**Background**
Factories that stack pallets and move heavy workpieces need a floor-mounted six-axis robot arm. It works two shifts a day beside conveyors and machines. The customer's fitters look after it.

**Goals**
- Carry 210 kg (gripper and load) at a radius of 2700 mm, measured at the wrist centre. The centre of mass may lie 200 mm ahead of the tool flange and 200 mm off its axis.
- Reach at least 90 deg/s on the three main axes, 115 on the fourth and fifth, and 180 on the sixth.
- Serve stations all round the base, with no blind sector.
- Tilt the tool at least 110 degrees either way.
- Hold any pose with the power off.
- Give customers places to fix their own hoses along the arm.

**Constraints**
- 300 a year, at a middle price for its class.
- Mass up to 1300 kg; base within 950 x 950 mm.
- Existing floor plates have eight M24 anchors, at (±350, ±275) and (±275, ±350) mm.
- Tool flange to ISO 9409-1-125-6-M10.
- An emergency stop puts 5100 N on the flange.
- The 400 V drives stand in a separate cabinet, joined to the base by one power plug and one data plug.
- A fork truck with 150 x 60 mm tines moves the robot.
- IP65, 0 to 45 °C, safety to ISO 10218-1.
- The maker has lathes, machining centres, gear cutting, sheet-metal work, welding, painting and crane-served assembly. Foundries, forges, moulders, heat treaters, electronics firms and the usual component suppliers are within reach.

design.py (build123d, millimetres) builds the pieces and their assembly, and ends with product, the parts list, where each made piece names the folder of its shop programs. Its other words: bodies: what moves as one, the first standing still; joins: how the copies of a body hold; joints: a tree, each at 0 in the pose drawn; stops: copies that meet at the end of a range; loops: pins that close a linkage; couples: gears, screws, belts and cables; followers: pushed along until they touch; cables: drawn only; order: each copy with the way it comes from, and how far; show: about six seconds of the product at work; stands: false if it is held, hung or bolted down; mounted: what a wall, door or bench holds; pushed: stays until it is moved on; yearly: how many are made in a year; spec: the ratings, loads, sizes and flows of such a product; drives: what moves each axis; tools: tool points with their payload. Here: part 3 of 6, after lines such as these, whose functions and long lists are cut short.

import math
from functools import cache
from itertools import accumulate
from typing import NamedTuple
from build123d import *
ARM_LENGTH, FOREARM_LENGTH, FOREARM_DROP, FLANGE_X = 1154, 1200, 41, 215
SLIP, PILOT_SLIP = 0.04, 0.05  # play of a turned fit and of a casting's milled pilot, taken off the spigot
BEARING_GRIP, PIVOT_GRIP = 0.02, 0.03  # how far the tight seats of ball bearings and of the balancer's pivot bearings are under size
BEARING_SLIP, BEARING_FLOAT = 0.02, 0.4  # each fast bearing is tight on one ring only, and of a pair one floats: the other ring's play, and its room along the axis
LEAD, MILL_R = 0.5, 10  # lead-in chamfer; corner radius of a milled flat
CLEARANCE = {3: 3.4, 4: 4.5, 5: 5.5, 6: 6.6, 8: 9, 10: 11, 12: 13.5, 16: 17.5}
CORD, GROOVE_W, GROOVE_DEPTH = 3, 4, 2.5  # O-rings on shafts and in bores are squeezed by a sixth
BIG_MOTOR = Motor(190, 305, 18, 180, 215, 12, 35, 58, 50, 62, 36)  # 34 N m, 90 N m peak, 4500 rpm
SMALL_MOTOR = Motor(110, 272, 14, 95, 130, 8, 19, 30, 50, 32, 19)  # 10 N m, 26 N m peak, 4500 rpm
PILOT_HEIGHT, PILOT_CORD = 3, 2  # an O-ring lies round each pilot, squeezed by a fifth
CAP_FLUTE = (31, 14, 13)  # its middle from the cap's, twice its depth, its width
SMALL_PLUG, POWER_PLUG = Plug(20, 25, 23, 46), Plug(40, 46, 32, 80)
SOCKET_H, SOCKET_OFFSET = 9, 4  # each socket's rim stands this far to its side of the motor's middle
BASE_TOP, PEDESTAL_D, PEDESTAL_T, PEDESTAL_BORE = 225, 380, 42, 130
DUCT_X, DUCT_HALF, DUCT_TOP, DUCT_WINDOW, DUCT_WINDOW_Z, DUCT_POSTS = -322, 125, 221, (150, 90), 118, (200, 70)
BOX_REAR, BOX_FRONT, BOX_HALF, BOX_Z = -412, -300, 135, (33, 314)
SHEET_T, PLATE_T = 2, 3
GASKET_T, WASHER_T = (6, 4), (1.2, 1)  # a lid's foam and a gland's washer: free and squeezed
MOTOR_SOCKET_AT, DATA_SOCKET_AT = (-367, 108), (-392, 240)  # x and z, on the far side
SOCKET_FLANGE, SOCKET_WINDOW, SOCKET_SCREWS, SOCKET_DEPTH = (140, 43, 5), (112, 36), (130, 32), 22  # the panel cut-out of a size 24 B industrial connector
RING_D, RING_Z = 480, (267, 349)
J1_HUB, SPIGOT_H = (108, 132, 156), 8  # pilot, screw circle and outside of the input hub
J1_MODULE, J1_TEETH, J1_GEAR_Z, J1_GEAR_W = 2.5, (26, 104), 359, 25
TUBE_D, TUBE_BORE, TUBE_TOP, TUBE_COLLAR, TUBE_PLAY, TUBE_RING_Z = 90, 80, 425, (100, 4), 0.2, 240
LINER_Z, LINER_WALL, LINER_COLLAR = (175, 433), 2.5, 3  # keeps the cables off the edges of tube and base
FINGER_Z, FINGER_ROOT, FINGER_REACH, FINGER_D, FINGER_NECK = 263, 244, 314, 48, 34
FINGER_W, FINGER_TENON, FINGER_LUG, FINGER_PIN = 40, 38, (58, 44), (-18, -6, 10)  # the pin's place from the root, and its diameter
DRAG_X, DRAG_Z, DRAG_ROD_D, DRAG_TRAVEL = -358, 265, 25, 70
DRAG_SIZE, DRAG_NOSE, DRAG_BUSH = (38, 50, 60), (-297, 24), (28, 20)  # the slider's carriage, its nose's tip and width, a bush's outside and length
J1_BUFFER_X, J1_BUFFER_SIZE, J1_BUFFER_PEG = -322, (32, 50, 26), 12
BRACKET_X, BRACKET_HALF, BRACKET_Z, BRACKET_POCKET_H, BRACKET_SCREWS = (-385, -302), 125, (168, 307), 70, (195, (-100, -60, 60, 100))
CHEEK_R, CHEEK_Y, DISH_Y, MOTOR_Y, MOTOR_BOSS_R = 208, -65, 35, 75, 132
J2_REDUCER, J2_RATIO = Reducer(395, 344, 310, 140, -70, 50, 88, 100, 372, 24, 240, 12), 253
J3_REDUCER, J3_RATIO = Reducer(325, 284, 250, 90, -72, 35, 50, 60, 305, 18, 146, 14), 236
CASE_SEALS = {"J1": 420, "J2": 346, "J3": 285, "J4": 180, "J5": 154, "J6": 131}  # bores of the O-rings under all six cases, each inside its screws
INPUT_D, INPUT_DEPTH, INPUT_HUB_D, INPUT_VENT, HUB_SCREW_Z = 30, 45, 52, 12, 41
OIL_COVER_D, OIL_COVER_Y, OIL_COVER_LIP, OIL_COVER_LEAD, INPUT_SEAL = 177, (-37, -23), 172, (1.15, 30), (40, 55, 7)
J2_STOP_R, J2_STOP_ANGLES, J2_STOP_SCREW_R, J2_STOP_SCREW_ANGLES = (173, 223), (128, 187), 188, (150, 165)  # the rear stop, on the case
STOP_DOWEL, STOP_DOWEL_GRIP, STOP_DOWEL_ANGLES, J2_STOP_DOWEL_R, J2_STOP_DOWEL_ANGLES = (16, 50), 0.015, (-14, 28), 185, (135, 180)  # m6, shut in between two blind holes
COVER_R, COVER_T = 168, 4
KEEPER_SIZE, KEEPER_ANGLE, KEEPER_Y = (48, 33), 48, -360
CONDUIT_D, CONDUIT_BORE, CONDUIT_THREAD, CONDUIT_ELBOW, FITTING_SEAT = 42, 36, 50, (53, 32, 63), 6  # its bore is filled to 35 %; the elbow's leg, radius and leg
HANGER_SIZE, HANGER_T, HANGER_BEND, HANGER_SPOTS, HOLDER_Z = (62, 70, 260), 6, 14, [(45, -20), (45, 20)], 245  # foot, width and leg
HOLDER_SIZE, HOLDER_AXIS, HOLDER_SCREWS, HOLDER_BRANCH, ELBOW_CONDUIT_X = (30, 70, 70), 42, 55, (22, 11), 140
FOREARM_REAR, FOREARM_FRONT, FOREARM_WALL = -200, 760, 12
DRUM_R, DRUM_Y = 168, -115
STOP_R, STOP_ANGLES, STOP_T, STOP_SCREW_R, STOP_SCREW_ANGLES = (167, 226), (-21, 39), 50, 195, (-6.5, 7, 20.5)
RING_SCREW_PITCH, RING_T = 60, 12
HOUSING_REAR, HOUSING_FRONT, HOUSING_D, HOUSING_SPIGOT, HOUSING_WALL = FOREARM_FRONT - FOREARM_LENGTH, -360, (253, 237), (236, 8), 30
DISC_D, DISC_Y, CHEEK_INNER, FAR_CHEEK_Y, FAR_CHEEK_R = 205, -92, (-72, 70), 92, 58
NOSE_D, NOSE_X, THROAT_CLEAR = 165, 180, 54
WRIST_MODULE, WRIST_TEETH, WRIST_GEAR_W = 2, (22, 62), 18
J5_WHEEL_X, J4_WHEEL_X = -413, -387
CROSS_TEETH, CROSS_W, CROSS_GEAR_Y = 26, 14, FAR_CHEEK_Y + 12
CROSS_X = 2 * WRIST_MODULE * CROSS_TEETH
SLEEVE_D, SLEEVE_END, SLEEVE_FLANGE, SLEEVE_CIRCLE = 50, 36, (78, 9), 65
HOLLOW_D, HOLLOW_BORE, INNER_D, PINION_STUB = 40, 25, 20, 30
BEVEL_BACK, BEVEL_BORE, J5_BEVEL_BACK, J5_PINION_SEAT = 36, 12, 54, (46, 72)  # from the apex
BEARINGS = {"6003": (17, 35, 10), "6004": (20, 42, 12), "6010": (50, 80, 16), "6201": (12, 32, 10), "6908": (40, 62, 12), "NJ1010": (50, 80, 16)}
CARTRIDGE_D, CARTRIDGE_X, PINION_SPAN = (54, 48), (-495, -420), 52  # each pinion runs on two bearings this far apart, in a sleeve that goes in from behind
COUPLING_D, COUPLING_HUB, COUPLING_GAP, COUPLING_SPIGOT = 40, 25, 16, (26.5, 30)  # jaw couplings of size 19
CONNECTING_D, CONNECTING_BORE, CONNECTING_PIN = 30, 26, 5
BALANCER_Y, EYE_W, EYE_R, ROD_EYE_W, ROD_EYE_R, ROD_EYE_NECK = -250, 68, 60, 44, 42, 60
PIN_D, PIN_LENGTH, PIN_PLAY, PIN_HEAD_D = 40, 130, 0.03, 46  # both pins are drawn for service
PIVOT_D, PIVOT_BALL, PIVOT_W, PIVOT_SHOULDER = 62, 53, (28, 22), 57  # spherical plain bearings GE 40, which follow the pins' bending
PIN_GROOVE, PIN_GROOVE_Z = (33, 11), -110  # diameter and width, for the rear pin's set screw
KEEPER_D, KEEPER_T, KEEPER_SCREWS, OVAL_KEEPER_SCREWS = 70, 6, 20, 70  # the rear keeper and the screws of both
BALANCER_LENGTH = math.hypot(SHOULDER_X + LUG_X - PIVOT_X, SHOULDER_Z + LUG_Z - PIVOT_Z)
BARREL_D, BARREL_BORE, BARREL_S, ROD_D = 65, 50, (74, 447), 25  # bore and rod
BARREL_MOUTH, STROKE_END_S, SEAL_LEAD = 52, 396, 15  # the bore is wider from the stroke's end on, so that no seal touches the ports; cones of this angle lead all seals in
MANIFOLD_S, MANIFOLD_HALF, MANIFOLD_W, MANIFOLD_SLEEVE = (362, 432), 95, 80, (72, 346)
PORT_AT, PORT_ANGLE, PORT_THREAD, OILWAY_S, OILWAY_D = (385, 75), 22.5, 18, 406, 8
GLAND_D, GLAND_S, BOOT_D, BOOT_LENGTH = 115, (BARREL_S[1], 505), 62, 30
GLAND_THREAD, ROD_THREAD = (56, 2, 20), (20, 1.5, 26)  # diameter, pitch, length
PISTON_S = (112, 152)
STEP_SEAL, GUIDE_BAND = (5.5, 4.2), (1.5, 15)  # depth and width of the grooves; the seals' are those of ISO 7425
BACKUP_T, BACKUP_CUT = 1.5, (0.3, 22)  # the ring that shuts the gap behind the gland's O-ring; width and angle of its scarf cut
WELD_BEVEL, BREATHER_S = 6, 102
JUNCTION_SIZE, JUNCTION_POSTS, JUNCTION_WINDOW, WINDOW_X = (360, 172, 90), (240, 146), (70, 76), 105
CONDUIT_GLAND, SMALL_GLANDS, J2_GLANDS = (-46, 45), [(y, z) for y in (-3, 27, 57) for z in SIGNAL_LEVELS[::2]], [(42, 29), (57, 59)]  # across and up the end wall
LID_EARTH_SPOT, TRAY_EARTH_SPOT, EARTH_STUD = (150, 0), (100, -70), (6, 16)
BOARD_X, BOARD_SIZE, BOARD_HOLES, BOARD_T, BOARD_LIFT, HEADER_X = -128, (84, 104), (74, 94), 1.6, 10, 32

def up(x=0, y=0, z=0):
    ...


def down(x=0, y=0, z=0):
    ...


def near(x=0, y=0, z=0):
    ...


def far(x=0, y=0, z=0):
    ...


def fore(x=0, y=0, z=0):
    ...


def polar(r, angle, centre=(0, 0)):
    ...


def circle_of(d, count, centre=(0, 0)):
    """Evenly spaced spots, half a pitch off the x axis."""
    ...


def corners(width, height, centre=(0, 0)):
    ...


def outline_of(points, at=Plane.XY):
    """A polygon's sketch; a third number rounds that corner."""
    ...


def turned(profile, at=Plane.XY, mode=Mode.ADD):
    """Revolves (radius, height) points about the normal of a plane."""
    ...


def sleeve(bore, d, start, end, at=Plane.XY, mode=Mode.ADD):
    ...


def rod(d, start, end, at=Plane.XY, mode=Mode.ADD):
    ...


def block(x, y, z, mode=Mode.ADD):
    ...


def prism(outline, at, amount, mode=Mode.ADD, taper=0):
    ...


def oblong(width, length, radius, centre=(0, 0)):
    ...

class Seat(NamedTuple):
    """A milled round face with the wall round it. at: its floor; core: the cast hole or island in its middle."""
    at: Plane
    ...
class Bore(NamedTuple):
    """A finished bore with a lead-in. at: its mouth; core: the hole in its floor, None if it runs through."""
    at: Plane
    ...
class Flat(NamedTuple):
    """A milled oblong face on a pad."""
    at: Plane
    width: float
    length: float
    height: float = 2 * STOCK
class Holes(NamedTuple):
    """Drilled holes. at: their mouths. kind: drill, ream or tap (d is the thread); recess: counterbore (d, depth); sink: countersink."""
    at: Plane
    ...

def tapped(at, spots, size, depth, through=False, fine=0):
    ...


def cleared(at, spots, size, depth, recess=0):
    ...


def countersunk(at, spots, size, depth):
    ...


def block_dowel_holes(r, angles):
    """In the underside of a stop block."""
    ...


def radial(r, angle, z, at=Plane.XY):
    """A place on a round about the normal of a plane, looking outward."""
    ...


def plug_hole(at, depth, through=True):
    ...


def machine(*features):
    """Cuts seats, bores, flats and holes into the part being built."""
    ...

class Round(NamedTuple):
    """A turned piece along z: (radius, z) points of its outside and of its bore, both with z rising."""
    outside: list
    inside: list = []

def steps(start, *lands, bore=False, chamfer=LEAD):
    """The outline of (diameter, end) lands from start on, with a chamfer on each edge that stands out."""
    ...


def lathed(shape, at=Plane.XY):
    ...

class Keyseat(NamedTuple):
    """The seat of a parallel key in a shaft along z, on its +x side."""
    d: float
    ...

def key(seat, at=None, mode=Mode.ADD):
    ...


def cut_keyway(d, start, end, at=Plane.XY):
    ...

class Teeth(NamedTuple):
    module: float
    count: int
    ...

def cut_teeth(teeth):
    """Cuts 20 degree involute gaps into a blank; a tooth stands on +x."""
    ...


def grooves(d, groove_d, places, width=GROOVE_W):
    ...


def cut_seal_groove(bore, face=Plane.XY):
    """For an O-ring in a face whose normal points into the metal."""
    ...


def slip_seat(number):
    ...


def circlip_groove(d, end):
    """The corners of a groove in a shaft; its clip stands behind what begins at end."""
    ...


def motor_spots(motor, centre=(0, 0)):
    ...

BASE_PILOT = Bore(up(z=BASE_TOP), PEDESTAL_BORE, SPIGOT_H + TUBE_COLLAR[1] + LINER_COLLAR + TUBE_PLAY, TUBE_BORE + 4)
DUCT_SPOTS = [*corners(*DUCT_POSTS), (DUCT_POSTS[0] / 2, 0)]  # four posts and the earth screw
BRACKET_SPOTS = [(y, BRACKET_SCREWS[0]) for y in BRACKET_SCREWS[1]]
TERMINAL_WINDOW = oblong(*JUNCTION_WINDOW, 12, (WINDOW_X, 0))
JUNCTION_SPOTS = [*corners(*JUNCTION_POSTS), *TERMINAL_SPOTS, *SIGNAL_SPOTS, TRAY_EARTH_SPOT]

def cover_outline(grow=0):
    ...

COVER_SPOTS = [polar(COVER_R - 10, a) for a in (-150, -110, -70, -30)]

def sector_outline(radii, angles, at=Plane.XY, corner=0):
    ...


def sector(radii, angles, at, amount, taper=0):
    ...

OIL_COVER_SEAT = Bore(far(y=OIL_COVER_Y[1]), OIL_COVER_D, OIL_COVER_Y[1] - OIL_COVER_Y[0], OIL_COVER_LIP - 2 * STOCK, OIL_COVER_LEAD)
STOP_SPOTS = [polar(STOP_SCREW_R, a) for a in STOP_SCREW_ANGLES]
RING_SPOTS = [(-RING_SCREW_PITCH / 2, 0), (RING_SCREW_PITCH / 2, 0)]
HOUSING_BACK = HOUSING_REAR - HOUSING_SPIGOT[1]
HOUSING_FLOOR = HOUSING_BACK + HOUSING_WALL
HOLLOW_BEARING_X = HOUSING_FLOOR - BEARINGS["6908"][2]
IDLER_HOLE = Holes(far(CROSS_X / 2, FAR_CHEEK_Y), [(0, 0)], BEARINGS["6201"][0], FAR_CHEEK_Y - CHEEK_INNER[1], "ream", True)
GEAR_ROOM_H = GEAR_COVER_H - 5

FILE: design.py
SHOULDER_COVER_HOLES = countersunk(up(z=COVER_T), COVER_SPOTS, 5, COVER_T)


def make_shoulder_cover():
    with BuildPart() as cover:
        extrude(cover_outline(), COVER_T)
        machine(SHOULDER_COVER_HOLES)
    return cover.part


# ================================================================ gears and shafts
# The teeth are hobbed and case-hardened; their flanks would be ground next, for which the shop has no machine
def gear_blank(teeth):
    return teeth.tip_d, teeth.start + teeth.width


J1_PINION_TEETH = Teeth(J1_MODULE, J1_TEETH[0], 0, J1_GEAR_W + 4)
J1_PINION_LENGTH = BIG_MOTOR.shaft_length - PILOT_HEIGHT - 3
J1_PINION = Round(steps(0, gear_blank(J1_PINION_TEETH), (INPUT_HUB_D, J1_PINION_LENGTH)), steps(0, (BIG_MOTOR.shaft, J1_PINION_LENGTH), bore=True))
HUB_SCREW_HOLE = tapped(far(0, INPUT_HUB_D / 2, HUB_SCREW_Z), [(0, 0)], 6, (INPUT_HUB_D - BIG_MOTOR.shaft) / 2, True)  # square to the key


def make_j1_pinion():
    with BuildPart() as pinion:
        lathed(J1_PINION)
        cut_keyway(BIG_MOTOR.shaft, 0, J1_PINION_LENGTH)
        machine(HUB_SCREW_HOLE)
        cut_teeth(J1_PINION_TEETH)
    return pinion.part


CENTRE_GEAR_TEETH = Teeth(J1_MODULE, J1_TEETH[1], 0, J1_GEAR_W, 0.15)  # a plain disc, which stays round in the quench; its backlash takes what warp is left
CENTRE_GEAR = Round(steps(0, gear_blank(CENTRE_GEAR_TEETH)), steps(0, (J1_HUB[0], J1_GEAR_W), bore=True))
CENTRE_GEAR_HOLES = cleared(up(z=J1_GEAR_W), circle_of(J1_HUB[1], 8), 8, J1_GEAR_W, 9)
CENTRE_GEAR_FIXINGS = Holes(up(z=J1_GEAR_W), circle_of(195, 4), 6.6, J1_GEAR_W, through=True)


def make_centre_gear():
    with BuildPart() as gear:
        lathed(CENTRE_GEAR)
        machine(CENTRE_GEAR_HOLES, CENTRE_GEAR_FIXINGS)
        cut_teeth(CENTRE_GEAR_TEETH)
    return gear.part


TUBE_Z, TUBE_RING_SEAT = BASE_TOP - BASE_PILOT.depth + LINER_COLLAR, TUBE_D - 2 * GROOVE_DEPTH
GUIDE_TUBE = Round(steps(0, TUBE_COLLAR, *grooves(TUBE_D, TUBE_RING_SEAT, [TUBE_RING_Z - TUBE_Z]), (TUBE_D, TUBE_TOP - TUBE_Z)),
                   steps(0, (TUBE_BORE, TUBE_TOP - TUBE_Z), bore=True, chamfer=1.5))


def make_guide_tube():
    with BuildPart() as tube:
        lathed(GUIDE_TUBE)
    return tube.part


def input_shaft(length, journal_end=None):
    """From the motor's pilot to the bottom of the reducer's input hub; with a journal for a seal it is solid, and without one vented."""
    socket = BIG_MOTOR.shaft_length - PILOT_HEIGHT
    floor = socket + (6 if journal_end else 2)  # a blind socket has room for the keyway's chips
    bore = steps(0, (BIG_MOTOR.shaft, floor), (0, length), bore=True)[:3]
    hub, shank, vent = (INPUT_HUB_D, floor + 7), (INPUT_D - SLIP, length), 0 if journal_end else INPUT_VENT / 2
    outside = steps(0, hub, shank)
    if journal_end:
        d, cone_end = INPUT_SEAL[0], journal_end + 5
        outside = [*outside[:4], (d / 2, hub[1]), (d / 2, journal_end), (d / 2 - round(5 * math.tan(math.radians(SEAL_LEAD)), 1), cone_end), (shank[0] / 2, cone_end), *outside[-2:]]
    return Round(outside, [*bore, (vent, floor), (vent, length)]), Keyseat(INPUT_D, length - 39, 36), socket


INPUT_START = MOTOR_Y - PILOT_HEIGHT - 1
J2_INPUT, J3_INPUT = (input_shaft(INPUT_START - (y - reducer.rear) + INPUT_DEPTH - 1, journal_end)
                      for y, reducer, journal_end in ((CHEEK_Y, J2_REDUCER, None), (DRUM_Y, J3_REDUCER, INPUT_START - OIL_COVER_Y[0] - 1)))
# The cover's first land leads in, its second is pressed; the seal sits against a shoulder, with its lip to the oil
OIL_COVER_T, OIL_RING_Z, OIL_RING_SEAT, INPUT_SEAL_DEPTH = OIL_COVER_SEAT.depth - 1, 4.5, OIL_COVER_D - 2 * GROOVE_DEPTH, INPUT_SEAL[2] + 3
OIL_COVER = Round(steps(0, *grooves(OIL_COVER_D - 0.5, OIL_RING_SEAT, [OIL_RING_Z]), (OIL_COVER_D + 0.08, OIL_COVER_T), chamfer=0.3),
                  steps(0, (INPUT_SEAL[1], INPUT_SEAL_DEPTH), (INPUT_SEAL[0] + 6, OIL_COVER_T), bore=True))
OIL_COVER_PULLERS = tapped(up(z=OIL_COVER_T), [(-65, 0), (65, 0)], 5, 7)


def make_j3_oil_cover():
    return make_round(OIL_COVER, OIL_COVER_PULLERS)


def make_input_shaft(shape, seat, socket):
    with BuildPart() as shaft:
        lathed(shape)
        cut_keyway(BIG_MOTOR.shaft, 0, socket)
        machine(HUB_SCREW_HOLE)
        key(seat, mode=Mode.SUBTRACT)
    return shaft.part


def make_j2_input_shaft():
    return make_input_shaft(*J2_INPUT)


def make_j3_input_shaft():
    return make_input_shaft(*J3_INPUT)


# along the forearm, z of each piece is the wrist's x
PINION_SHOULDER = CARTRIDGE_X[0] - 3
PINION_BEARING_X = [CARTRIDGE_X[1] - BEARINGS["6004"][2] - back for back in (0, PINION_SPAN)]
J4_PINION_TEETH, J5_PINION_TEETH = (Teeth(WRIST_MODULE, WRIST_TEETH[0], x - 1 - PINION_SHOULDER, WRIST_GEAR_W + 2) for x in (J4_WHEEL_X, J5_WHEEL_X))


def wrist_pinion(teeth):
    """At its rated torque J4's front bearing carries 890 N, and 2200 N at the peak; a circlip behind the rear one holds the pinion in."""
    stub, journal, shoulder = SMALL_MOTOR.shaft + 0.01, BEARINGS["6004"][0] + 0.01, CARTRIDGE_X[1] - PINION_SHOULDER
    return Round([*steps(-PINION_STUB, (stub, 0))[:2], (stub / 2, 0), (journal / 2, 1.5), *circlip_groove(journal, PINION_BEARING_X[1] - PINION_SHOULDER), (journal / 2, shoulder),
                  *steps(shoulder, (26, teeth.start), gear_blank(teeth))])


CARTRIDGE_RING_X, CARTRIDGE_RING_SEAT, CARTRIDGE_SEAT_D = HOUSING_BACK + 9, CARTRIDGE_D[0] - 2 * GROOVE_DEPTH, slip_seat("6004")
CARTRIDGE = Round(steps(CARTRIDGE_X[0], (CARTRIDGE_D[1], HOUSING_BACK), *grooves(CARTRIDGE_D[0] - SLIP, CARTRIDGE_RING_SEAT, [CARTRIDGE_RING_X]), (CARTRIDGE_D[0] - SLIP, CARTRIDGE_X[1]), chamfer=0.3),
                  steps(CARTRIDGE_X[0], (CARTRIDGE_SEAT_D, PINION_BEARING_X[1] + BEARINGS["6004"][2] + BEARING_FLOAT), (37, PINION_BEARING_X[0]), (CARTRIDGE_SEAT_D, CARTRIDGE_X[1]), bore=True))


def make_pinion_cartridge():
    return make_round(CARTRIDGE)


PINION_KEYSEAT = Keyseat(SMALL_MOTOR.shaft, 2 - PINION_STUB, 22)


def make_wrist_pinion(teeth):
    with BuildPart() as pinion:
        lathed(wrist_pinion(teeth))
        key(PINION_KEYSEAT, mode=Mode.SUBTRACT)
        cut_teeth(teeth)
    return pinion.part


def make_j4_pinion():
    return make_wrist_pinion(J4_PINION_TEETH)


def make_j5_pinion():
    return make_wrist_pinion(J5_PINION_TEETH)


WHEEL_TEETH = Teeth(WRIST_MODULE, WRIST_TEETH[1], 0, WRIST_GEAR_W)
J4_HUB = (54, 70, 84)  # pilot, screw circle and outside of the J4 reducer's input hub
J4_WHEEL = Round(steps(0, gear_blank(WHEEL_TEETH)), steps(0, (J4_HUB[0], WRIST_GEAR_W), bore=True))
J4_WHEEL_HOLES = cleared(down(), circle_of(J4_HUB[1], 6), 5, WRIST_GEAR_W, 6)
J5_WHEEL_HUB_D = 46  # it spaces the wheel off its bearing, and the keyway opens through its wall
J5_WHEEL = Round(steps(HOUSING_FLOOR - J5_WHEEL_X, (J5_WHEEL_HUB_D, 0), gear_blank(WHEEL_TEETH)), steps(HOUSING_FLOOR - J5_WHEEL_X, (HOLLOW_D - 0.02, WRIST_GEAR_W), bore=True))


def make_j4_wheel():
    with BuildPart() as wheel:
        lathed(J4_WHEEL)
        machine(J4_WHEEL_HOLES)
        cut_teeth(WHEEL_TEETH)
    return wheel.part


def make_j5_wheel():
    with BuildPart() as wheel:
        lathed(J5_WHEEL)
        cut_keyway(HOLLOW_D, HOUSING_FLOOR - J5_WHEEL_X, WRIST_GEAR_W)
        cut_teeth(WHEEL_TEETH)
    return wheel.part


REAR_MOTOR_X = FOREARM_REAR - FOREARM_LENGTH
# A thin tube between two jaw couplings, 826 from spider to spider: it whirls at 6750 rpm and runs at 4360. Straightening and balancing it are left out
COUPLING_X = (REAR_MOTOR_X + SMALL_MOTOR.shaft_length + COUPLING_GAP / 2, PINION_SHOULDER - PINION_STUB - COUPLING_GAP / 2)
TUBE_HUB_END = COUPLING_GAP / 2 + 10
CONNECTING_START, CONNECTING_LENGTH = COUPLING_X[0] + TUBE_HUB_END, COUPLING_X[1] - COUPLING_X[0] - 2 * TUBE_HUB_END
CONNECTING_SEAT = (COUPLING_SPIGOT[0] - 0.04, COUPLING_SPIGOT[1] + 2)
CONNECTING_SHAFT = Round(steps(0, (CONNECTING_D, CONNECTING_LENGTH), chamfer=0.3),
                         steps(0, CONNECTING_SEAT, (CONNECTING_BORE, CONNECTING_LENGTH - CONNECTING_SEAT[1]), (CONNECTING_SEAT[0], CONNECTING_LENGTH), bore=True))
CONNECTING_PIN_HOLES = [Holes(radial(CONNECTING_D / 2, 0, z), [(0, 0)], CONNECTING_PIN, CONNECTING_D, "ream", True) for z in (COUPLING_SPIGOT[1] / 2, CONNECTING_LENGTH - COUPLING_SPIGOT[1] / 2)]


def make_connecting_shaft():
    return make_round(CONNECTING_SHAFT, *CONNECTING_PIN_HOLES)


HOLLOW_START = HOLLOW_BEARING_X - 6
INNER_START = HOUSING_BACK + PILOT_HEIGHT + 1
INNER_HUB_END = HOUSING_BACK + SMALL_MOTOR.shaft_length + 5
INNER_KEYWAY_END = HOUSING_BACK + SMALL_MOTOR.shaft_length - 1
INNER_BEARING_X = -BEVEL_BACK - BEARINGS["6003"][2]  # in the J5 bevel pinion, right behind the J6 one
HOLLOW_END, BEVEL_SHAFT_END, J5_SHAFT_END = INNER_BEARING_X - 4, 14.8, 27.3  # the last two stop short of the gears' faces, so that the end washers bear on the gears
HOLLOW_SEATS = steps(HOLLOW_START, (HOLLOW_D + 0.01, J5_WHEEL_X + WRIST_GEAR_W), (44, -J5_PINION_SEAT[1]), (HOLLOW_D - SLIP, HOLLOW_END))
HOLLOW_SHAFT = Round([*HOLLOW_SEATS[:2], *circlip_groove(HOLLOW_D + 0.01, HOLLOW_BEARING_X), *HOLLOW_SEATS[2:]],
                     steps(HOLLOW_START, (32, INNER_HUB_END + 2), (HOLLOW_BORE - 1, HOLLOW_END), bore=True))
HOLLOW_KEYSEATS = [Keyseat(HOLLOW_D, J5_WHEEL_X + 3, 14), Keyseat(HOLLOW_D, 2 - J5_PINION_SEAT[1], 14)]
INNER_SHAFT = Round(steps(INNER_START, (30, INNER_HUB_END), (INNER_D, INNER_BEARING_X), (BEARINGS["6003"][0] + 0.01, -BEVEL_BACK - 0.5), (BEVEL_BORE - SLIP, -BEVEL_SHAFT_END)),
                    steps(INNER_START, (SMALL_MOTOR.shaft, INNER_HUB_END - 2), (0, -BEVEL_SHAFT_END), bore=True))
INNER_KEYSEAT = Keyseat(BEVEL_BORE, 2 - BEVEL_BACK, 14)
INNER_END_HOLE, CROSS_END_HOLE, J6_INPUT_TAP = (tapped(at, [(0, 0)], 5, 12) for at in (up(z=-BEVEL_SHAFT_END), down(z=BEVEL_SHAFT_END), down(z=CROSS_X + BEVEL_SHAFT_END)))


def make_hollow_shaft():
    with BuildPart() as shaft:
        lathed(HOLLOW_SHAFT)
        for seat in HOLLOW_KEYSEATS:
            key(seat, mode=Mode.SUBTRACT)
    return shaft.part


def make_inner_shaft():
    with BuildPart() as shaft:
        lathed(INNER_SHAFT)
        cut_keyway(SMALL_MOTOR.shaft, INNER_START, INNER_KEYWAY_END)
        key(INNER_KEYSEAT, mode=Mode.SUBTRACT)
        machine(INNER_END_HOLE)
    return shaft.part


# across the head, z of each piece is the wrist's y
SLEEVE_TOP = FAR_CHEEK_Y + SLEEVE_FLANGE[1]
CROSS_BEARING_Y = (SLEEVE_END, SLEEVE_TOP - BEARINGS["6003"][2])
SLEEVE_RING_Y, SLEEVE_RING_SEAT = FAR_CHEEK_Y - 10, SLEEVE_D - 2 * GROOVE_DEPTH
CROSS_SLEEVE = Round(steps(SLEEVE_END, *grooves(SLEEVE_D - 0.02, SLEEVE_RING_SEAT, [SLEEVE_RING_Y]), (SLEEVE_D - 0.02, FAR_CHEEK_Y), (SLEEVE_FLANGE[0], SLEEVE_TOP)),
                     steps(SLEEVE_END, (slip_seat("6003"), SLEEVE_END + BEARINGS["6003"][2]), (30, CROSS_BEARING_Y[1] - BEARING_FLOAT), (slip_seat("6003"), SLEEVE_TOP), bore=True))
SLEEVE_CLEAR_HOLES = cleared(up(z=SLEEVE_TOP), circle_of(SLEEVE_CIRCLE, 4), 5, SLEEVE_FLANGE[1], 5)
CROSS_GEAR_TEETH = Teeth(WRIST_MODULE, CROSS_TEETH, CROSS_GEAR_Y, CROSS_W)
CROSS_GEAR = Round(steps(BEVEL_SHAFT_END, (BEVEL_BORE - SLIP, BEVEL_BACK + 0.5), (BEARINGS["6003"][0] + 0.01, SLEEVE_TOP), (22, CROSS_GEAR_Y), gear_blank(CROSS_GEAR_TEETH)))
CROSS_KEYSEAT = Keyseat(BEVEL_BORE, BEVEL_BACK - 16, 14)

IDLER_BEARING_Y = CROSS_GEAR_Y + CROSS_W - BEARINGS["6201"][2]
IDLER = Round(steps(CROSS_GEAR_Y, gear_blank(CROSS_GEAR_TEETH)), steps(CROSS_GEAR_Y, (27, IDLER_BEARING_Y), (BEARINGS["6201"][1] - 0.01, CROSS_GEAR_Y + CROSS_W), bore=True))
IDLER_PIN = Round(steps(FAR_CHEEK_Y - 20, (IDLER_HOLE.d + 0.03, FAR_CHEEK_Y), (17, IDLER_BEARING_Y), (BEARINGS["6201"][0] - BEARING_SLIP, FAR_CHEEK_Y + GEAR_ROOM_H - 0.5)))


def make_cross_sleeve():
    with BuildPart() as part:
        lathed(CROSS_SLEEVE)
        machine(SLEEVE_CLEAR_HOLES)
    return part.part


def make_cross_gear():
    with BuildPart() as gear:
        lathed(CROSS_GEAR)
        key(CROSS_KEYSEAT, mode=Mode.SUBTRACT)
        machine(CROSS_END_HOLE)
        cut_teeth(CROSS_GEAR_TEETH)
    return gear.part


def make_idler():
    with BuildPart() as gear:
        lathed(IDLER)
        cut_teeth(CROSS_GEAR_TEETH)
    return gear.part


def make_idler_pin():
    with BuildPart() as pin:
        lathed(IDLER_PIN)
    return pin.part


# ================================================================ balancer
# The oil on the rod's side is filled to 176 bar with the arm upright at 20 C. Full stroke puts 0.34 l into 1.84 l of nitrogen: 223 bar at rest,
# 261 bar after a quick stroke, and 307 bar after one at 55 C. It pulls with 26 to 45 kN; a bursting plug guards against fire and overfilling
def eye_outline(r, neck, half):
    """An eye round the origin that tapers to a flat end at x = neck."""
    touch = math.degrees(math.atan2(half, neck) + math.acos(r / math.hypot(neck, half)))
    with BuildSketch() as outline:
        with BuildLine():
            ThreePointArc(polar(r, touch), (-r, 0), polar(r, -touch))
            Polyline(polar(r, -touch), (neck, -half), (neck, half), polar(r, touch))
        make_face()
    return outline.sketch


def rear_eye_outline():
    """A disc with a short neck for the barrel."""
    with BuildSketch() as outline:
        Circle(EYE_R)
        Rectangle(BARREL_S[0] + EYE_SPIGOT, EYE_W, align=(Align.MIN, Align.CENTER))
        fillet([v for v in outline.vertices() if 0 < v.X < EYE_R], 12)
    return outline.sketch


EYE_SPIGOT = 8
REAR_EYE_BORE = Bore(up(z=EYE_W / 2 - KEEPER_T - 0.2), PIVOT_D - PIVOT_GRIP, (EYE_W + PIVOT_W[1]) / 2 - KEEPER_T - 0.2, 0)
KEEPER_RECESS = Seat(REAR_EYE_BORE.at, KEEPER_D + 1, KEEPER_T + 1)
REAR_EYE_END = Seat(fore(BARREL_S[0]), 104, EYE_SPIGOT + 1, BARREL_BORE - 0.1, True)
ROD_EYE_BORE = Bore(up(z=ROD_EYE_W / 2), PIVOT_D - PIVOT_GRIP, (ROD_EYE_W + PIVOT_W[1]) / 2, 0)
REAR_EYE_WAY, ROD_EYE_WAY = (Seat(up(z=-width / 2 - 1), PIVOT_SHOULDER, (width - PIVOT_W[1]) / 2 + 2) for width in (EYE_W, ROD_EYE_W))
ROD_EYE_THREAD = tapped(fore(ROD_EYE_NECK), [(0, 0)], ROD_THREAD[0], ROD_EYE_NECK - PIVOT_D / 2 + 2, True, ROD_THREAD[1])


def make_rear_eye():
    with BuildPart() as eye:
        extrude(rear_eye_outline(), EYE_W / 2, both=True)
        machine(KEEPER_RECESS, REAR_EYE_BORE, REAR_EYE_WAY, REAR_EYE_END)
    return eye.part


def make_rod_eye():
    with BuildPart() as eye:
        extrude(eye_outline(ROD_EYE_R, ROD_EYE_NECK, 18), ROD_EYE_W / 2, both=True)
        machine(ROD_EYE_BORE, ROD_EYE_WAY, ROD_EYE_THREAD)
    return eye.part


# z of the turned pieces is the distance from the rear pivot
THREAD_S = BARREL_S[1] - GLAND_THREAD[2]


def lead_length(d, wider):
    return round((wider - d) / 2 / math.tan(math.radians(SEAL_LEAD)), 1)


RELIEF_S, MOUTH_LEAD_D, ROD_LEAD_D = THREAD_S - 5, BARREL_MOUTH + 1.8, ROD_D - 1.5
# The barrel's rear end is bevelled for a butt weld through the whole wall, with the eye's spigot as its backing: 34 MPa, and a range of 14
BARREL = Round([(BARREL_D / 2 - WELD_BEVEL, BARREL_S[0]), (BARREL_D / 2, BARREL_S[0] + WELD_BEVEL), *steps(BARREL_S[0], (BARREL_D, BARREL_S[1]), chamfer=1)[2:]],
               [*steps(BARREL_S[0], (BARREL_BORE, STROKE_END_S), bore=True)[:2], (BARREL_BORE / 2, STROKE_END_S - lead_length(BARREL_BORE, BARREL_MOUTH)), (BARREL_MOUTH / 2, STROKE_END_S),
                (BARREL_MOUTH / 2, RELIEF_S - lead_length(BARREL_MOUTH, MOUTH_LEAD_D)), (MOUTH_LEAD_D / 2, RELIEF_S),
                *steps(STROKE_END_S, (MOUTH_LEAD_D, RELIEF_S), (GLAND_THREAD[0] + 0.6, THREAD_S), (GLAND_THREAD[0], BARREL_S[1]), bore=True)[4:]])
BREATHER_HOLE = plug_hole(radial(BARREL_D / 2, -90, BREATHER_S), 8)  # behind the piston, on the far side
BARREL_HOLES = [*[Holes(radial(BARREL_D / 2, angle, OILWAY_S), [(0, 0)], OILWAY_D, 9, through=True) for angle in (0, 180)], BREATHER_HOLE]
BACKUP_S = THREAD_S - 10 - BACKUP_T
PISTON_SEALS, GLAND_SEAL, ROD_SEALS, GUIDE_S = (PISTON_S[0] + 10, PISTON_S[1] - 10), BACKUP_S - GROOVE_W / 2, (GLAND_S[1] - 22, GLAND_S[1] - 10), GLAND_S[1] - 38
SEAL_SEAT, PISTON_SEAL_SEAT, ROD_SEAL_SEAT, GLAND_BORE = BARREL_MOUTH - 2 * GROOVE_DEPTH, BARREL_BORE - 2 * STEP_SEAL[0], ROD_D + 2 * STEP_SEAL[0], ROD_D + 0.2
PISTON = Round(steps(PISTON_S[0], *grooves(BARREL_BORE - 0.1, PISTON_SEAL_SEAT, PISTON_SEALS, STEP_SEAL[1]), (BARREL_BORE - 0.1, PISTON_S[1]), chamfer=0.2))  # its bronze lands guide it
PISTON_THREAD = tapped(up(z=PISTON_S[1]), [(0, 0)], ROD_THREAD[0], ROD_THREAD[2] + 3, fine=ROD_THREAD[1])  # blind, so that no oil passes it
ROD_START = PISTON_S[1] - ROD_THREAD[2]
GLAND_NOSE_D, GLAND_SPIGOT_D = 36, BARREL_MOUTH - 0.06  # the nose stops the piston's seals short of the bore's cone
GLAND = Round(steps(STROKE_END_S, (GLAND_NOSE_D, OILWAY_S + OILWAY_D / 2), (GLAND_SPIGOT_D, BACKUP_S - GROOVE_W), (SEAL_SEAT, BACKUP_S + BACKUP_T), (GLAND_SPIGOT_D, THREAD_S),
                    (GLAND_THREAD[0], GLAND_S[0] - 4), (GLAND_THREAD[0] - 3, GLAND_S[0]), (GLAND_D, GLAND_S[1]), chamfer=0.3),
              steps(STROKE_END_S, (ROD_D + 2, GUIDE_S - 12), *grooves(GLAND_BORE, ROD_D + 2 * GUIDE_BAND[0], [GUIDE_S], GUIDE_BAND[1]), *grooves(GLAND_BORE, ROD_SEAL_SEAT, ROD_SEALS, STEP_SEAL[1]),
                    (GLAND_BORE, GLAND_S[1]), bore=True, chamfer=0.2))
GLAND_PIN_HOLES = Holes(up(z=GLAND_S[1]), circle_of(90, 2), 8, 10)  # for a pin spanner
ROD_END = BALANCER_LENGTH - ROD_EYE_NECK
ROD_SHANK_D, ROD_NECK_D = ROD_D - 0.05, ROD_THREAD[0] - 2.4
PISTON_ROD = Round([*steps(ROD_START, (ROD_THREAD[0], PISTON_S[1] - 4), (ROD_NECK_D, PISTON_S[1]), (ROD_SHANK_D, ROD_END), chamfer=0.7)[:-2],
                    (ROD_SHANK_D / 2, ROD_END - lead_length(ROD_LEAD_D, ROD_SHANK_D)), (ROD_LEAD_D / 2, ROD_END),
                    *steps(PISTON_S[1], (ROD_SHANK_D, ROD_END), (ROD_NECK_D, ROD_END + 4), (ROD_THREAD[0], ROD_END + ROD_THREAD[2]), chamfer=0.7)[4:]])


def make_round(shape, *features):
    with BuildPart() as part:
        lathed(shape)
        machine(*features)
    return part.part


def make_barrel():
    return make_round(BARREL, *BARREL_HOLES)


def make_piston():
    return make_round(PISTON, PISTON_THREAD)


def make_gland():
    return make_round(GLAND, GLAND_PIN_HOLES)


def make_piston_rod():
    return make_round(PISTON_ROD)


# the manifold's x runs along the barrel from the rear pivot, y up, z toward the viewer
def port(way):
    return Plane((PORT_AT[0], way * PORT_AT[1], 0), (0, 0, 1), (*polar(1, 180 - way * PORT_ANGLE), 0))


def port_face_s(t):
    return PORT_AT[0] + (t - PORT_AT[1]) * math.tan(math.radians(PORT_ANGLE))


MANIFOLD_SIDE = [(MANIFOLD_S[1], MANIFOLD_HALF), (port_face_s(MANIFOLD_HALF), MANIFOLD_HALF), (port_face_s(52), 52, 12), (MANIFOLD_S[0], 38, 12), (MANIFOLD_SLEEVE[1], 38)]
MANIFOLD_OUTLINE = MANIFOLD_SIDE + [(s, -t, *radius) for s, t, *radius in MANIFOLD_SIDE[::-1]]
MANIFOLD_BORE = Bore(fore(MANIFOLD_S[1]), BARREL_D + 0.1, MANIFOLD_S[1] - MANIFOLD_SLEEVE[1] + 1)
PORT_REACH = (OILWAY_S - PORT_AT[0]) / math.cos(math.radians(PORT_ANGLE))
OILWAY_T = PORT_AT[1] - PORT_REACH * math.sin(math.radians(PORT_ANGLE))
PORT_THREADS = [tapped(port(way), [(0, 0)], PORT_THREAD, 12, fine=1.5) for way in (1, -1)]
OILWAY_PLUGS = [tapped(Plane((OILWAY_S, way * MANIFOLD_HALF, 0), (1, 0, 0), (0, way, 0)), [(0, 0)], 10, 10, fine=1) for way in (1, -1)]
# the gauge is read from above; the filling valve looks outward, where a hose has room, and the bursting plug blows against the turret
SERVICE_THREADS = GAUGE_THREAD, FILL_THREAD, BURST_THREAD = [tapped(side(OILWAY_S, way * OILWAY_T, face * MANIFOLD_W / 2), [(0, 0)], 12, 12, fine=1.5)
                                                             for side, way, face in ((down, 1, -1), (up, -1, 1), (down, -1, -1))]
OILWAYS = [*[Holes(h.at, h.spots, OILWAY_D, PORT_REACH) for h in PORT_THREADS], *[Holes(h.at, h.spots, OILWAY_D, MANIFOLD_HALF - BARREL_D / 2 + 1, through=True) for h in OILWAY_PLUGS],
           *[Holes(h.at, h.spots, 5, MANIFOLD_W / 2) for h in SERVICE_THREADS]]


def make_manifold():
    with BuildPart() as manifold:
        extrude(outline_of(MANIFOLD_OUTLINE), MANIFOLD_W / 2, both=True)
        sleeve(MANIFOLD_SLEEVE[0], 2 * MANIFOLD_HALF, MANIFOLD_SLEEVE[1], MANIFOLD_S[0], fore(), Mode.SUBTRACT)
        machine(MANIFOLD_BORE, *PORT_THREADS, *OILWAY_PLUGS, *SERVICE_THREADS, *OILWAYS)
    return manifold.part


JOURNAL_D = PIN_D - PIN_PLAY
REAR_PIN = Round(steps(-PIN_LENGTH, *grooves(JOURNAL_D, PIN_GROOVE[0], [PIN_GROOVE_Z], PIN_GROOVE[1]), (JOURNAL_D, 0), chamfer=1))
PIN_NECK_Z = -0.3 - (PIN_HEAD_D - JOURNAL_D) / 2
ROD_PIN = Round([*steps(-PIN_LENGTH, (JOURNAL_D, 0), chamfer=1)[:2], (JOURNAL_D / 2, PIN_NECK_Z), (PIN_HEAD_D / 2, -0.3), (PIN_HEAD_D / 2, 0)])  # its head lies under the oval keeper
KEEPER_HOLES, OVAL_KEEPER_HOLES = (countersunk(up(z=KEEPER_T), [(-pitch / 2, 0), (pitch / 2, 0)], 6, KEEPER_T) for pitch in (KEEPER_SCREWS, OVAL_KEEPER_SCREWS))
REAR_PIN_HOLES = tapped(up(), KEEPER_HOLES.spots, 6, 13)
PULLER_HOLE = tapped(up(), [(0, 0)], 10, 15)


def make_rear_pin():
    return make_round(REAR_PIN, REAR_PIN_HOLES)


def make_rod_pin():
    return make_round(ROD_PIN, PULLER_HOLE)


def make_rear_keeper():
    with BuildPart() as keeper:
        rod(KEEPER_D, 0, KEEPER_T)
        machine(KEEPER_HOLES)
    return keeper.part


def make_oval_keeper():
    with BuildPart() as keeper:
        with BuildSketch():
            Ellipse(*KEEPER_SIZE)
        extrude(amount=KEEPER_T)
        machine(OVAL_KEEPER_HOLES)
    return keeper.part


# ================================================================ stops and cable rings
FINGER_LENGTH = FINGER_REACH - FINGER_ROOT
FINGER_SIDE = [(-FINGER_TENON, FINGER_NECK / 2, 2), (12, FINGER_NECK / 2, 30), (40, FINGER_D / 2, 20), (FINGER_LENGTH, FINGER_D / 2, 23)]
FINGER_OUTLINE = FINGER_SIDE + [(x, -y, r) for x, y, r in FINGER_SIDE[::-1]]
FINGER_HOLE = Holes(up(z=FINGER_W), [FINGER_PIN[:2]], FINGER_PIN[2], FINGER_W, "ream", True)


def make_stop_finger():
    with BuildPart() as finger:
        prism(FINGER_OUTLINE, up(), FINGER_W)
        machine(FINGER_HOLE)
    return finger.part


DRAG_BORE = Bore(up(z=DRAG_SIZE[2] / 2), DRAG_BUSH[0], DRAG_SIZE[2] + 1)
DRAG_BACK_LEAD = DRAG_BORE._replace(at=down(z=-DRAG_SIZE[2] / 2), depth=8)
NOSE_REACH = DRAG_NOSE[0] - DRAG_X
END_WALL_Y, BRACKET_T, BRACKET_DEPTH = DRAG_TRAVEL + DRAG_NOSE[1] / 2 + J1_BUFFER_SIZE[2], DUCT_X - PLATE_T - BRACKET_X[0], BRACKET_X[1] - BRACKET_X[0]
BRACKET_STEP_Z, BRACKET_FLOOR = DUCT_TOP + 2, DRAG_X - DRAG_SIZE[0] / 2 - 0.5 - BRACKET_X[0]  # the pocket's floor keeps the slider level
BRACKET_POCKET = Flat(up(0, DRAG_Z, BRACKET_FLOOR), 2 * END_WALL_Y, BRACKET_POCKET_H, BRACKET_DEPTH - BRACKET_FLOOR)
BRACKET_STEP = Flat(up(0, (BRACKET_STEP_Z + BRACKET_Z[0]) / 2 - MILL_R / 2, BRACKET_T), 2 * (BRACKET_HALF + MILL_R + 2), BRACKET_STEP_Z - BRACKET_Z[0] + MILL_R, BRACKET_DEPTH - BRACKET_T)
BRACKET_CLEAR_HOLES = cleared(down(), [(y, -z) for y, z in BRACKET_SPOTS], 16, BRACKET_T)
BRACKET_ROD_HOLES, BRACKET_PEG_HOLES = ([Holes(radial(BRACKET_HALF, angle, x - BRACKET_X[0], up(y=DRAG_Z)), [(0, 0)], d, BRACKET_HALF - END_WALL_Y, kind, True) for angle in (0, 180)]
                                        for x, d, kind in ((DRAG_X, DRAG_ROD_D, "ream"), (J1_BUFFER_X, J1_BUFFER_PEG, "drill")))
ROD_SCREW_HOLES = tapped(down(), [(way * (BRACKET_HALF + END_WALL_Y) / 2, -DRAG_Z) for way in (1, -1)], 6, DRAG_X - BRACKET_X[0] - DRAG_ROD_D / 2, True)


def make_drag_stop():
    with BuildPart() as stop:
        Box(*DRAG_SIZE)
        prism(corners(NOSE_REACH, DRAG_SIZE[1], (NOSE_REACH / 2, 0)), up(z=-DRAG_NOSE[1] / 2), DRAG_NOSE[1])
        machine(DRAG_BORE, DRAG_BACK_LEAD)
    return stop.part


def make_stop_bracket():
    with BuildPart() as bracket:
        block((-BRACKET_HALF, BRACKET_HALF), BRACKET_Z, (0, BRACKET_DEPTH))
        machine(BRACKET_POCKET, BRACKET_STEP, BRACKET_CLEAR_HOLES, *BRACKET_ROD_HOLES, *BRACKET_PEG_HOLES, ROD_SCREW_HOLES)
    return bracket.part


J2_STOP_SPOTS = [polar(J2_STOP_SCREW_R, a) for a in J2_STOP_SCREW_ANGLES]
J2_STOP_HOLES = cleared(up(z=STOP_T), J2_STOP_SPOTS, 10, STOP_T, 12)
J2_STOP_BLOCK_DOWELS = block_dowel_holes(J2_STOP_DOWEL_R, J2_STOP_DOWEL_ANGLES)


def j2_stop_outline():
    return sector_outline(J2_STOP_R, J2_STOP_ANGLES, corner=6)


def make_j2_stop_block():
    with BuildPart() as stop:
        extrude(j2_stop_outline(), STOP_T, dir=(0, 0, 1))
        machine(J2_STOP_HOLES, J2_STOP_BLOCK_DOWELS)
    return stop.part


STOP_BLOCK_HOLES = cleared(up(z=STOP_T), STOP_SPOTS, 10, STOP_T, 12)
STOP_BLOCK_DOWELS = block_dowel_holes(STOP_SCREW_R, STOP_DOWEL_ANGLES)


def stop_outline():
    return sector_outline(STOP_R, STOP_ANGLES, corner=6)


def make_stop_block():
    with BuildPart() as stop:
        extrude(stop_outline(), STOP_T, dir=(0, 0, 1))
        machine(STOP_BLOCK_HOLES, STOP_BLOCK_DOWELS)
    return stop.part


class CableRing(NamedTuple):
    """Measured from the middle between its two screws."""
    centre: tuple
    bore: float
    outline: list
    step: float


SMALL_RING = CableRing((5, 79), 68, [(-42, -15, 3), (42, -15, 3), (50, 4, 3), (50, 30, 2), (38, 30, 7), (52, 81, 30), (50, 120, 28), (-14, 122, 30), (-38, 93, 7), (-52, 81, 6), (-30, 30, 7), (-50, 30, 2), (-50, 4, 3)], 20)
LARGE_RING = CableRing((9, 98), 76, [(-54, -20, 4), (48, -20, 4), (68, 18, 8), (78, 52, 10), (58, 154, 46), (-44, 154, 48), (-48, 104, 7), (-64, 96, 6), (-50, 82, 7), (-54, 30, 10)], 33)
RING_STEP = 3
RING_CLEAR_HOLES = cleared(up(z=RING_T), RING_SPOTS, 6, RING_T, RING_STEP + 4)


def make_cable_ring(ring):
    with BuildPart() as part:
        prism(ring.outline, up(), RING_T)
        block((-100, 100), (-50, ring.step), (RING_T - RING_STEP, RING_T), Mode.SUBTRACT)
        machine(Bore(up(*ring.centre, RING_T), ring.bore, RING_T + 1), RING_CLEAR_HOLES)
    return part.part


def make_small_cable_ring():
    return make_cable_ring(SMALL_RING)


def make_large_cable_ring():
    return make_cable_ring(LARGE_RING)


HANGER_FOOT_HOLES = cleared(up(z=HANGER_T), HANGER_SPOTS, 8, HANGER_T)
HOLDER_HOLES = tapped(Plane((0, 0, HOLDER_Z), (0, 0, 1), (-1, 0, 0)), [(0, way * HOLDER_SCREWS / 2) for way in (1, -1)], 6, HANGER_T, True)


def make_conduit_bracket():
    foot, width, leg = HANGER_SIZE
    with BuildPart() as bracket:
        prism([(foot, 0), (foot, HANGER_T), (HANGER_T, HANGER_T, HANGER_BEND), (HANGER_T, leg), (0, leg), (0, 0, HANGER_BEND + HANGER_T)], near(y=width / 2), width)
        machine(HANGER_FOOT_HOLES, HOLDER_HOLES)
    return bracket.part


# ================================================================ sheet boxes
class Tray(NamedTuple):
    """A floor on z = 0 with four walls bent up. Walls run +x, +y, -x, -y: each has (along, height) points for its top edge, round holes (along, height, d), and windows."""
    width: float
    length: float
    tops: list
    wall_holes: list
    floor_holes: list
    windows: list

    def halves(self, k):
        """How far wall k stands from the middle, and half of its length."""
        return (self.width / 2, self.length / 2)[::1 if k % 2 == 0 else -1]


BEND = 2 * SHEET_T  # outside radius
CORNER_GAP = SHEET_T + 0.3


def level(span, height):
    return [(span / 2 - CORNER_GAP, height), (CORNER_GAP - span / 2, height)]


def make_tray(tray):
    with BuildPart() as part:
        prism(corners(tray.width - 2 * BEND, tray.length - 2 * BEND), up(), SHEET_T)
        for k, (top, holes) in enumerate(zip(tray.tops, tray.wall_holes)):
            out, half = tray.halves(k)
            outward, along = (*polar(1, 90 * k), 0), (*polar(1, 90 * k + 90), 0)
            wall = Plane((*polar(out - SHEET_T, 90 * k), 0), along, outward)
            sector((BEND - SHEET_T, BEND), (-90, 0), Plane((*polar(out - BEND, 90 * k), BEND), outward, -Vector(along)).offset(BEND - half), 2 * (half - BEND))
            root = [(half - BEND, BEND), (half - BEND, 2 * BEND), (half - CORNER_GAP, 2 * BEND)]
            prism(root + top + [(-u, h) for u, h in root[::-1]], wall, SHEET_T)
            for u, h, d in holes:
                machine(Holes(wall.offset(SHEET_T), [(u, h)], d, SHEET_T, through=True))
            for window in tray.windows[k]:
                prism(window, wall, SHEET_T, Mode.SUBTRACT)
        for x, y, d in tray.floor_holes:
            machine(Holes(up(z=SHEET_T), [(x, y)], d, SHEET_T, through=True))
    return part.part


BOX_HEIGHT, BOX_MIDDLE, BOX_DEPTH = BOX_Z[1] - BOX_Z[0], sum(BOX_Z) / 2, BOX_FRONT - BOX_REAR
# The connector box is only a hood: its two sockets are potted to their cables
BOX_SHORT = DUCT_X - BOX_REAR
*BOX_POST_SPOTS, EARTH_SPOT = [(-y, z + DUCT_WINDOW_Z - BOX_MIDDLE) for y, z in DUCT_SPOTS]
MOTOR_SOCKET_SPOT, DATA_SOCKET_SPOT = ((z - BOX_MIDDLE, x - BOX_REAR) for x, z in (MOTOR_SOCKET_AT, DATA_SOCKET_AT))
BOX_SIDE = [(BOX_HEIGHT / 2 - CORNER_GAP, BOX_DEPTH), (-80, BOX_DEPTH), (-125, BOX_SHORT), (CORNER_GAP - BOX_HEIGHT / 2, BOX_SHORT)]  # cut back to the base's slope
CONNECTOR_BOX = Tray(2 * BOX_HALF, BOX_HEIGHT, [BOX_SIDE, level(2 * BOX_HALF, BOX_DEPTH), [(-u, h) for u, h in BOX_SIDE[::-1]], level(2 * BOX_HALF, BOX_SHORT)],
                     [[(*DATA_SOCKET_SPOT, 20.4), *[(*spot, CLEARANCE[4]) for spot in corners(*SOCKET_SCREWS, MOTOR_SOCKET_SPOT)]], [], [], []],
                     [(x, y, CLEARANCE[6]) for x, y in BOX_POST_SPOTS], [[corners(*SOCKET_WINDOW, MOTOR_SOCKET_SPOT)], [], [], []])


def make_connector_box():
    return make_tray(CONNECTOR_BOX)


# A junction box is a bent tray with a plate welded tight over each end
TRAY_LENGTH, BOARD_SPOTS = JUNCTION_SIZE[0] - 2 * SHEET_T, corners(*BOARD_HOLES, (BOARD_X, 0))
TRAY_HOLES = [cleared(up(z=SHEET_T), JUNCTION_SPOTS, 6, SHEET_T), Holes(up(z=SHEET_T), BOARD_SPOTS, 4.2, SHEET_T, through=True)]
TURRET_GLANDS = [CONDUIT_GLAND, *J2_GLANDS]  # the conduit's comes first
FOREARM_GLANDS = [(-y, z) for y, z in (CONDUIT_GLAND, *SMALL_GLANDS)]


def make_junction_tray():
    with BuildPart() as tray:
        for wall, mode in ((0, Mode.ADD), (SHEET_T, Mode.SUBTRACT)):
            half, top = JUNCTION_SIZE[1] / 2 - wall, JUNCTION_SIZE[2]
            prism([(half, top), (-half, top), (-half, wall, BEND - wall), (half, wall, BEND - wall)], fore(-TRAY_LENGTH / 2), TRAY_LENGTH, mode)
        prism(TERMINAL_WINDOW, up(), SHEET_T, Mode.SUBTRACT)
        machine(*TRAY_HOLES)
    return tray.part


def make_end_plate(thickness, glands=()):
    with BuildPart() as plate:
        prism(corners(JUNCTION_SIZE[1] + 4, JUNCTION_SIZE[2], (0, JUNCTION_SIZE[2] / 2)), up(), thickness)
        for k, spot in enumerate(glands):
            machine(Holes(up(z=thickness), [spot], 20.4 if k else CONDUIT_THREAD + 0.4, thickness, through=True))
    return plate.part


def make_blank_end():
    return make_end_plate(SHEET_T)


def make_turret_gland_plate():
    return make_end_plate(PLATE_T, TURRET_GLANDS)


def make_forearm_gland_plate():
    return make_end_plate(PLATE_T, FOREARM_GLANDS)


def make_plate(outline, thickness, spots=(), window=None):
    with BuildPart() as plate:
        prism(outline, up(), thickness)
        if window:
            prism(window, up(), thickness, Mode.SUBTRACT)
        if spots:
            machine(cleared(up(z=thickness), spots, 6, thickness))
    return plate.part


BOX_WINDOW = oblong(*DUCT_WINDOW, 20, (0, DUCT_WINDOW_Z - BOX_MIDDLE))


def make_box_plate():
    with BuildPart() as plate:
        low, top = CORNER_GAP - BOX_HEIGHT / 2, DUCT_TOP - BOX_MIDDLE
        add(make_plate(oblong(2 * (BOX_HALF - CORNER_GAP), top - low, 3, (0, (low + top) / 2)), PLATE_T, [*BOX_POST_SPOTS, EARTH_SPOT], BOX_WINDOW))
        machine(cleared(up(y=-BOX_MIDDLE, z=PLATE_T), BRACKET_SPOTS, 16, PLATE_T))
    return plate.part

def make_box_lid():
    with BuildPart() as lid:
        add(make_plate(oblong(JUNCTION_SIZE[0] + 4, JUNCTION_SIZE[1] + 4, 5), PLATE_T, corners(*JUNCTION_POSTS)))
        machine(Holes(up(z=PLATE_T), [LID_EARTH_SPOT], EARTH_STUD[0], PLATE_T, through=True))
    return lid.part


def make_lid_gasket():
    return make_plate(oblong(JUNCTION_SIZE[0] + 4, JUNCTION_SIZE[1] + 4, 5), GASKET_T[0], window=oblong(JUNCTION_SIZE[0] - 14, JUNCTION_SIZE[1] - 12, 3))


def make_resolver_board():
    with BuildPart() as board:
        prism(corners(*BOARD_SIZE), up(), BOARD_T)
        machine(Holes(up(z=BOARD_T), corners(*BOARD_HOLES), 3.2, BOARD_T, through=True))
    return board.part


# ================================================================ bought: motors, with the flange on z = 0 and the shaft toward -z
def motor_levels(motor):
    """Where the brake and the resolver's cap begin, and the cap's width."""
    return motor.length - motor.cap - motor.brake, motor.length - motor.cap, motor.frame * (0.82 if motor is BIG_MOTOR else 1)


def motor_plugs(motor):
    return POWER_PLUG if motor is BIG_MOTOR else SMALL_PLUG, SMALL_PLUG


def motor_sockets(motor):
    """The faces of the power socket and of the resolver socket."""
    brake, cap, _ = motor_levels(motor)
    return [Plane((motor.frame / 2, way * (plug.thread / 2 + SOCKET_OFFSET), z), (0, 0, -1), (1, 0, 0))
            for plug, way, z in zip(motor_plugs(motor), (1, -1), (brake + motor.brake / 2, cap + motor.cap / 2))]


def motor_section(motor, start, end, width=None):
    half = (width or motor.frame) / 2
    notch = min(motor.frame / 2 - motor.relief, half - 12)
    corner = [(half, notch), (notch, notch, 4), (notch, half)]
    prism([(i * p[0], j * p[1], *p[2:]) for i, j in corners(2, 2) for p in corner[::int(i * j)]], up(z=start), end - start)


def make_motor_housing(motor):
    brake, _, _ = motor_levels(motor)
    with BuildPart() as housing:
        prism(oblong(motor.frame, motor.frame, motor.frame / 14), up(), motor.flange)
        motor_section(motor, motor.flange, brake)
        turned(steps(-PILOT_HEIGHT, (motor.pilot - PILOT_SLIP, 1)) + [(0, 1), (0, -PILOT_HEIGHT)])
        rod(motor.shaft + 0.1, -PILOT_HEIGHT, 30, mode=Mode.SUBTRACT)
        rod(0.8 * motor.frame, 30, brake, mode=Mode.SUBTRACT)
        cut_seal_groove(motor.pilot + 2)
        machine(cleared(up(z=motor.flange), motor_spots(motor), motor.screw, motor.flange))
    return housing.part


def make_motor_stator(motor):
    with BuildPart() as stator:
        sleeve(0.5 * motor.frame + 1, 0.8 * motor.frame, 30, motor_levels(motor)[0])
    return stator.part


def make_motor_rotor(motor):
    brake, cap, _ = motor_levels(motor)
    with BuildPart() as rotor:
        lathed(Round(steps(-motor.shaft_length, (motor.shaft, 30.1), (0.5 * motor.frame, brake - 0.1), (motor.shaft, brake + 20), (0.6 * motor.frame, brake + 26), (motor.shaft, cap + 16))))
        key(Keyseat(motor.shaft, 2 - motor.shaft_length, motor.shaft_length - 10))
    return rotor.part


def make_motor_brake(motor):
    brake, cap, _ = motor_levels(motor)
    with BuildPart() as part:
        motor_section(motor, brake, cap)
        rod(motor_plugs(motor)[0].thread, -2, SOCKET_H, motor_sockets(motor)[0])
        rod(motor.shaft + 0.1, brake, cap, mode=Mode.SUBTRACT)
        rod(0.6 * motor.frame + 2, brake + 19.7, brake + 26.3, mode=Mode.SUBTRACT)
    return part.part


def make_motor_resolver(motor):
    _, cap, width = motor_levels(motor)
    with BuildPart() as part:
        motor_section(motor, cap, motor.length - 5, width)
        prism(oblong(0.55 * width, 0.55 * width, 8), up(z=motor.length - 5), 5)
        if motor is SMALL_MOTOR:  # its cap is fluted, and shows the heads of four tie screws
            with Locations(up(z=cap + motor.cap / 2)), PolarLocations(0, 4), Locations([(width / 2, way * CAP_FLUTE[0]) for way in (1, -1)]):
                Box(*CAP_FLUTE[1:], motor.cap, mode=Mode.SUBTRACT)
            for angle in range(0, 360, 90):
                turned([(0, -1), (4.5, -1), (4.5, 4, 1.5), (2, 4), (2, 1), (0, 1)], up(*polar(width / 2 - 10, angle), motor.length - 5))
        rod(SMALL_PLUG.thread, (width - motor.frame) / 2 - 2, SOCKET_H, motor_sockets(motor)[1])
        rod(motor.shaft + 0.6, cap, cap + 18, mode=Mode.SUBTRACT)
    return part.part


def make_motor_plug(size):
    """Angled and keyed; its nut goes on the socket, and the cable leaves along +x."""
    with BuildPart() as plug:
        top, r = size.axis + size.nut / 2 - 1, 0.42 * size.nut
        turned([(0, 0.5), (size.nut / 2, 0.5), (size.nut / 2, top, 6), (0, top)])
        turned([(0, 0), (r, 0), (r, size.length - 10), (r - 2, size.length), (0, size.length)], fore(z=size.axis))
        rod(size.thread, 0, SOCKET_H, mode=Mode.SUBTRACT)
    return plug.part


# ================================================================ bought: cycloidal reducers, each a case, a carrier and an input
RUN = 0.1
CASE_FACES = {"J1": down(z=RING_Z[1]), "J2": up(), "J3": up(), "J4": up(z=HOUSING_FRONT), "J5": up(z=-DISC_Y), "J6": up(z=NOSE_X)}


def cut_case_groove(joint):
    cut_seal_groove(CASE_SEALS[joint], CASE_FACES[joint])


def pin_ring(d, start, end, grow=0):
    """The case's bore, which the ring of pins narrows in its middle third; the carrier's outside."""
    a, b = start + (end - start) / 3 - grow, end - (end - start) / 3 + grow
    return [(d / 2 - grow, start), (d / 2 - grow, a), (d / 2 - 6 - grow, a), (d / 2 - 6 - grow, b), (d / 2 - grow, b), (d / 2 - grow, end)]
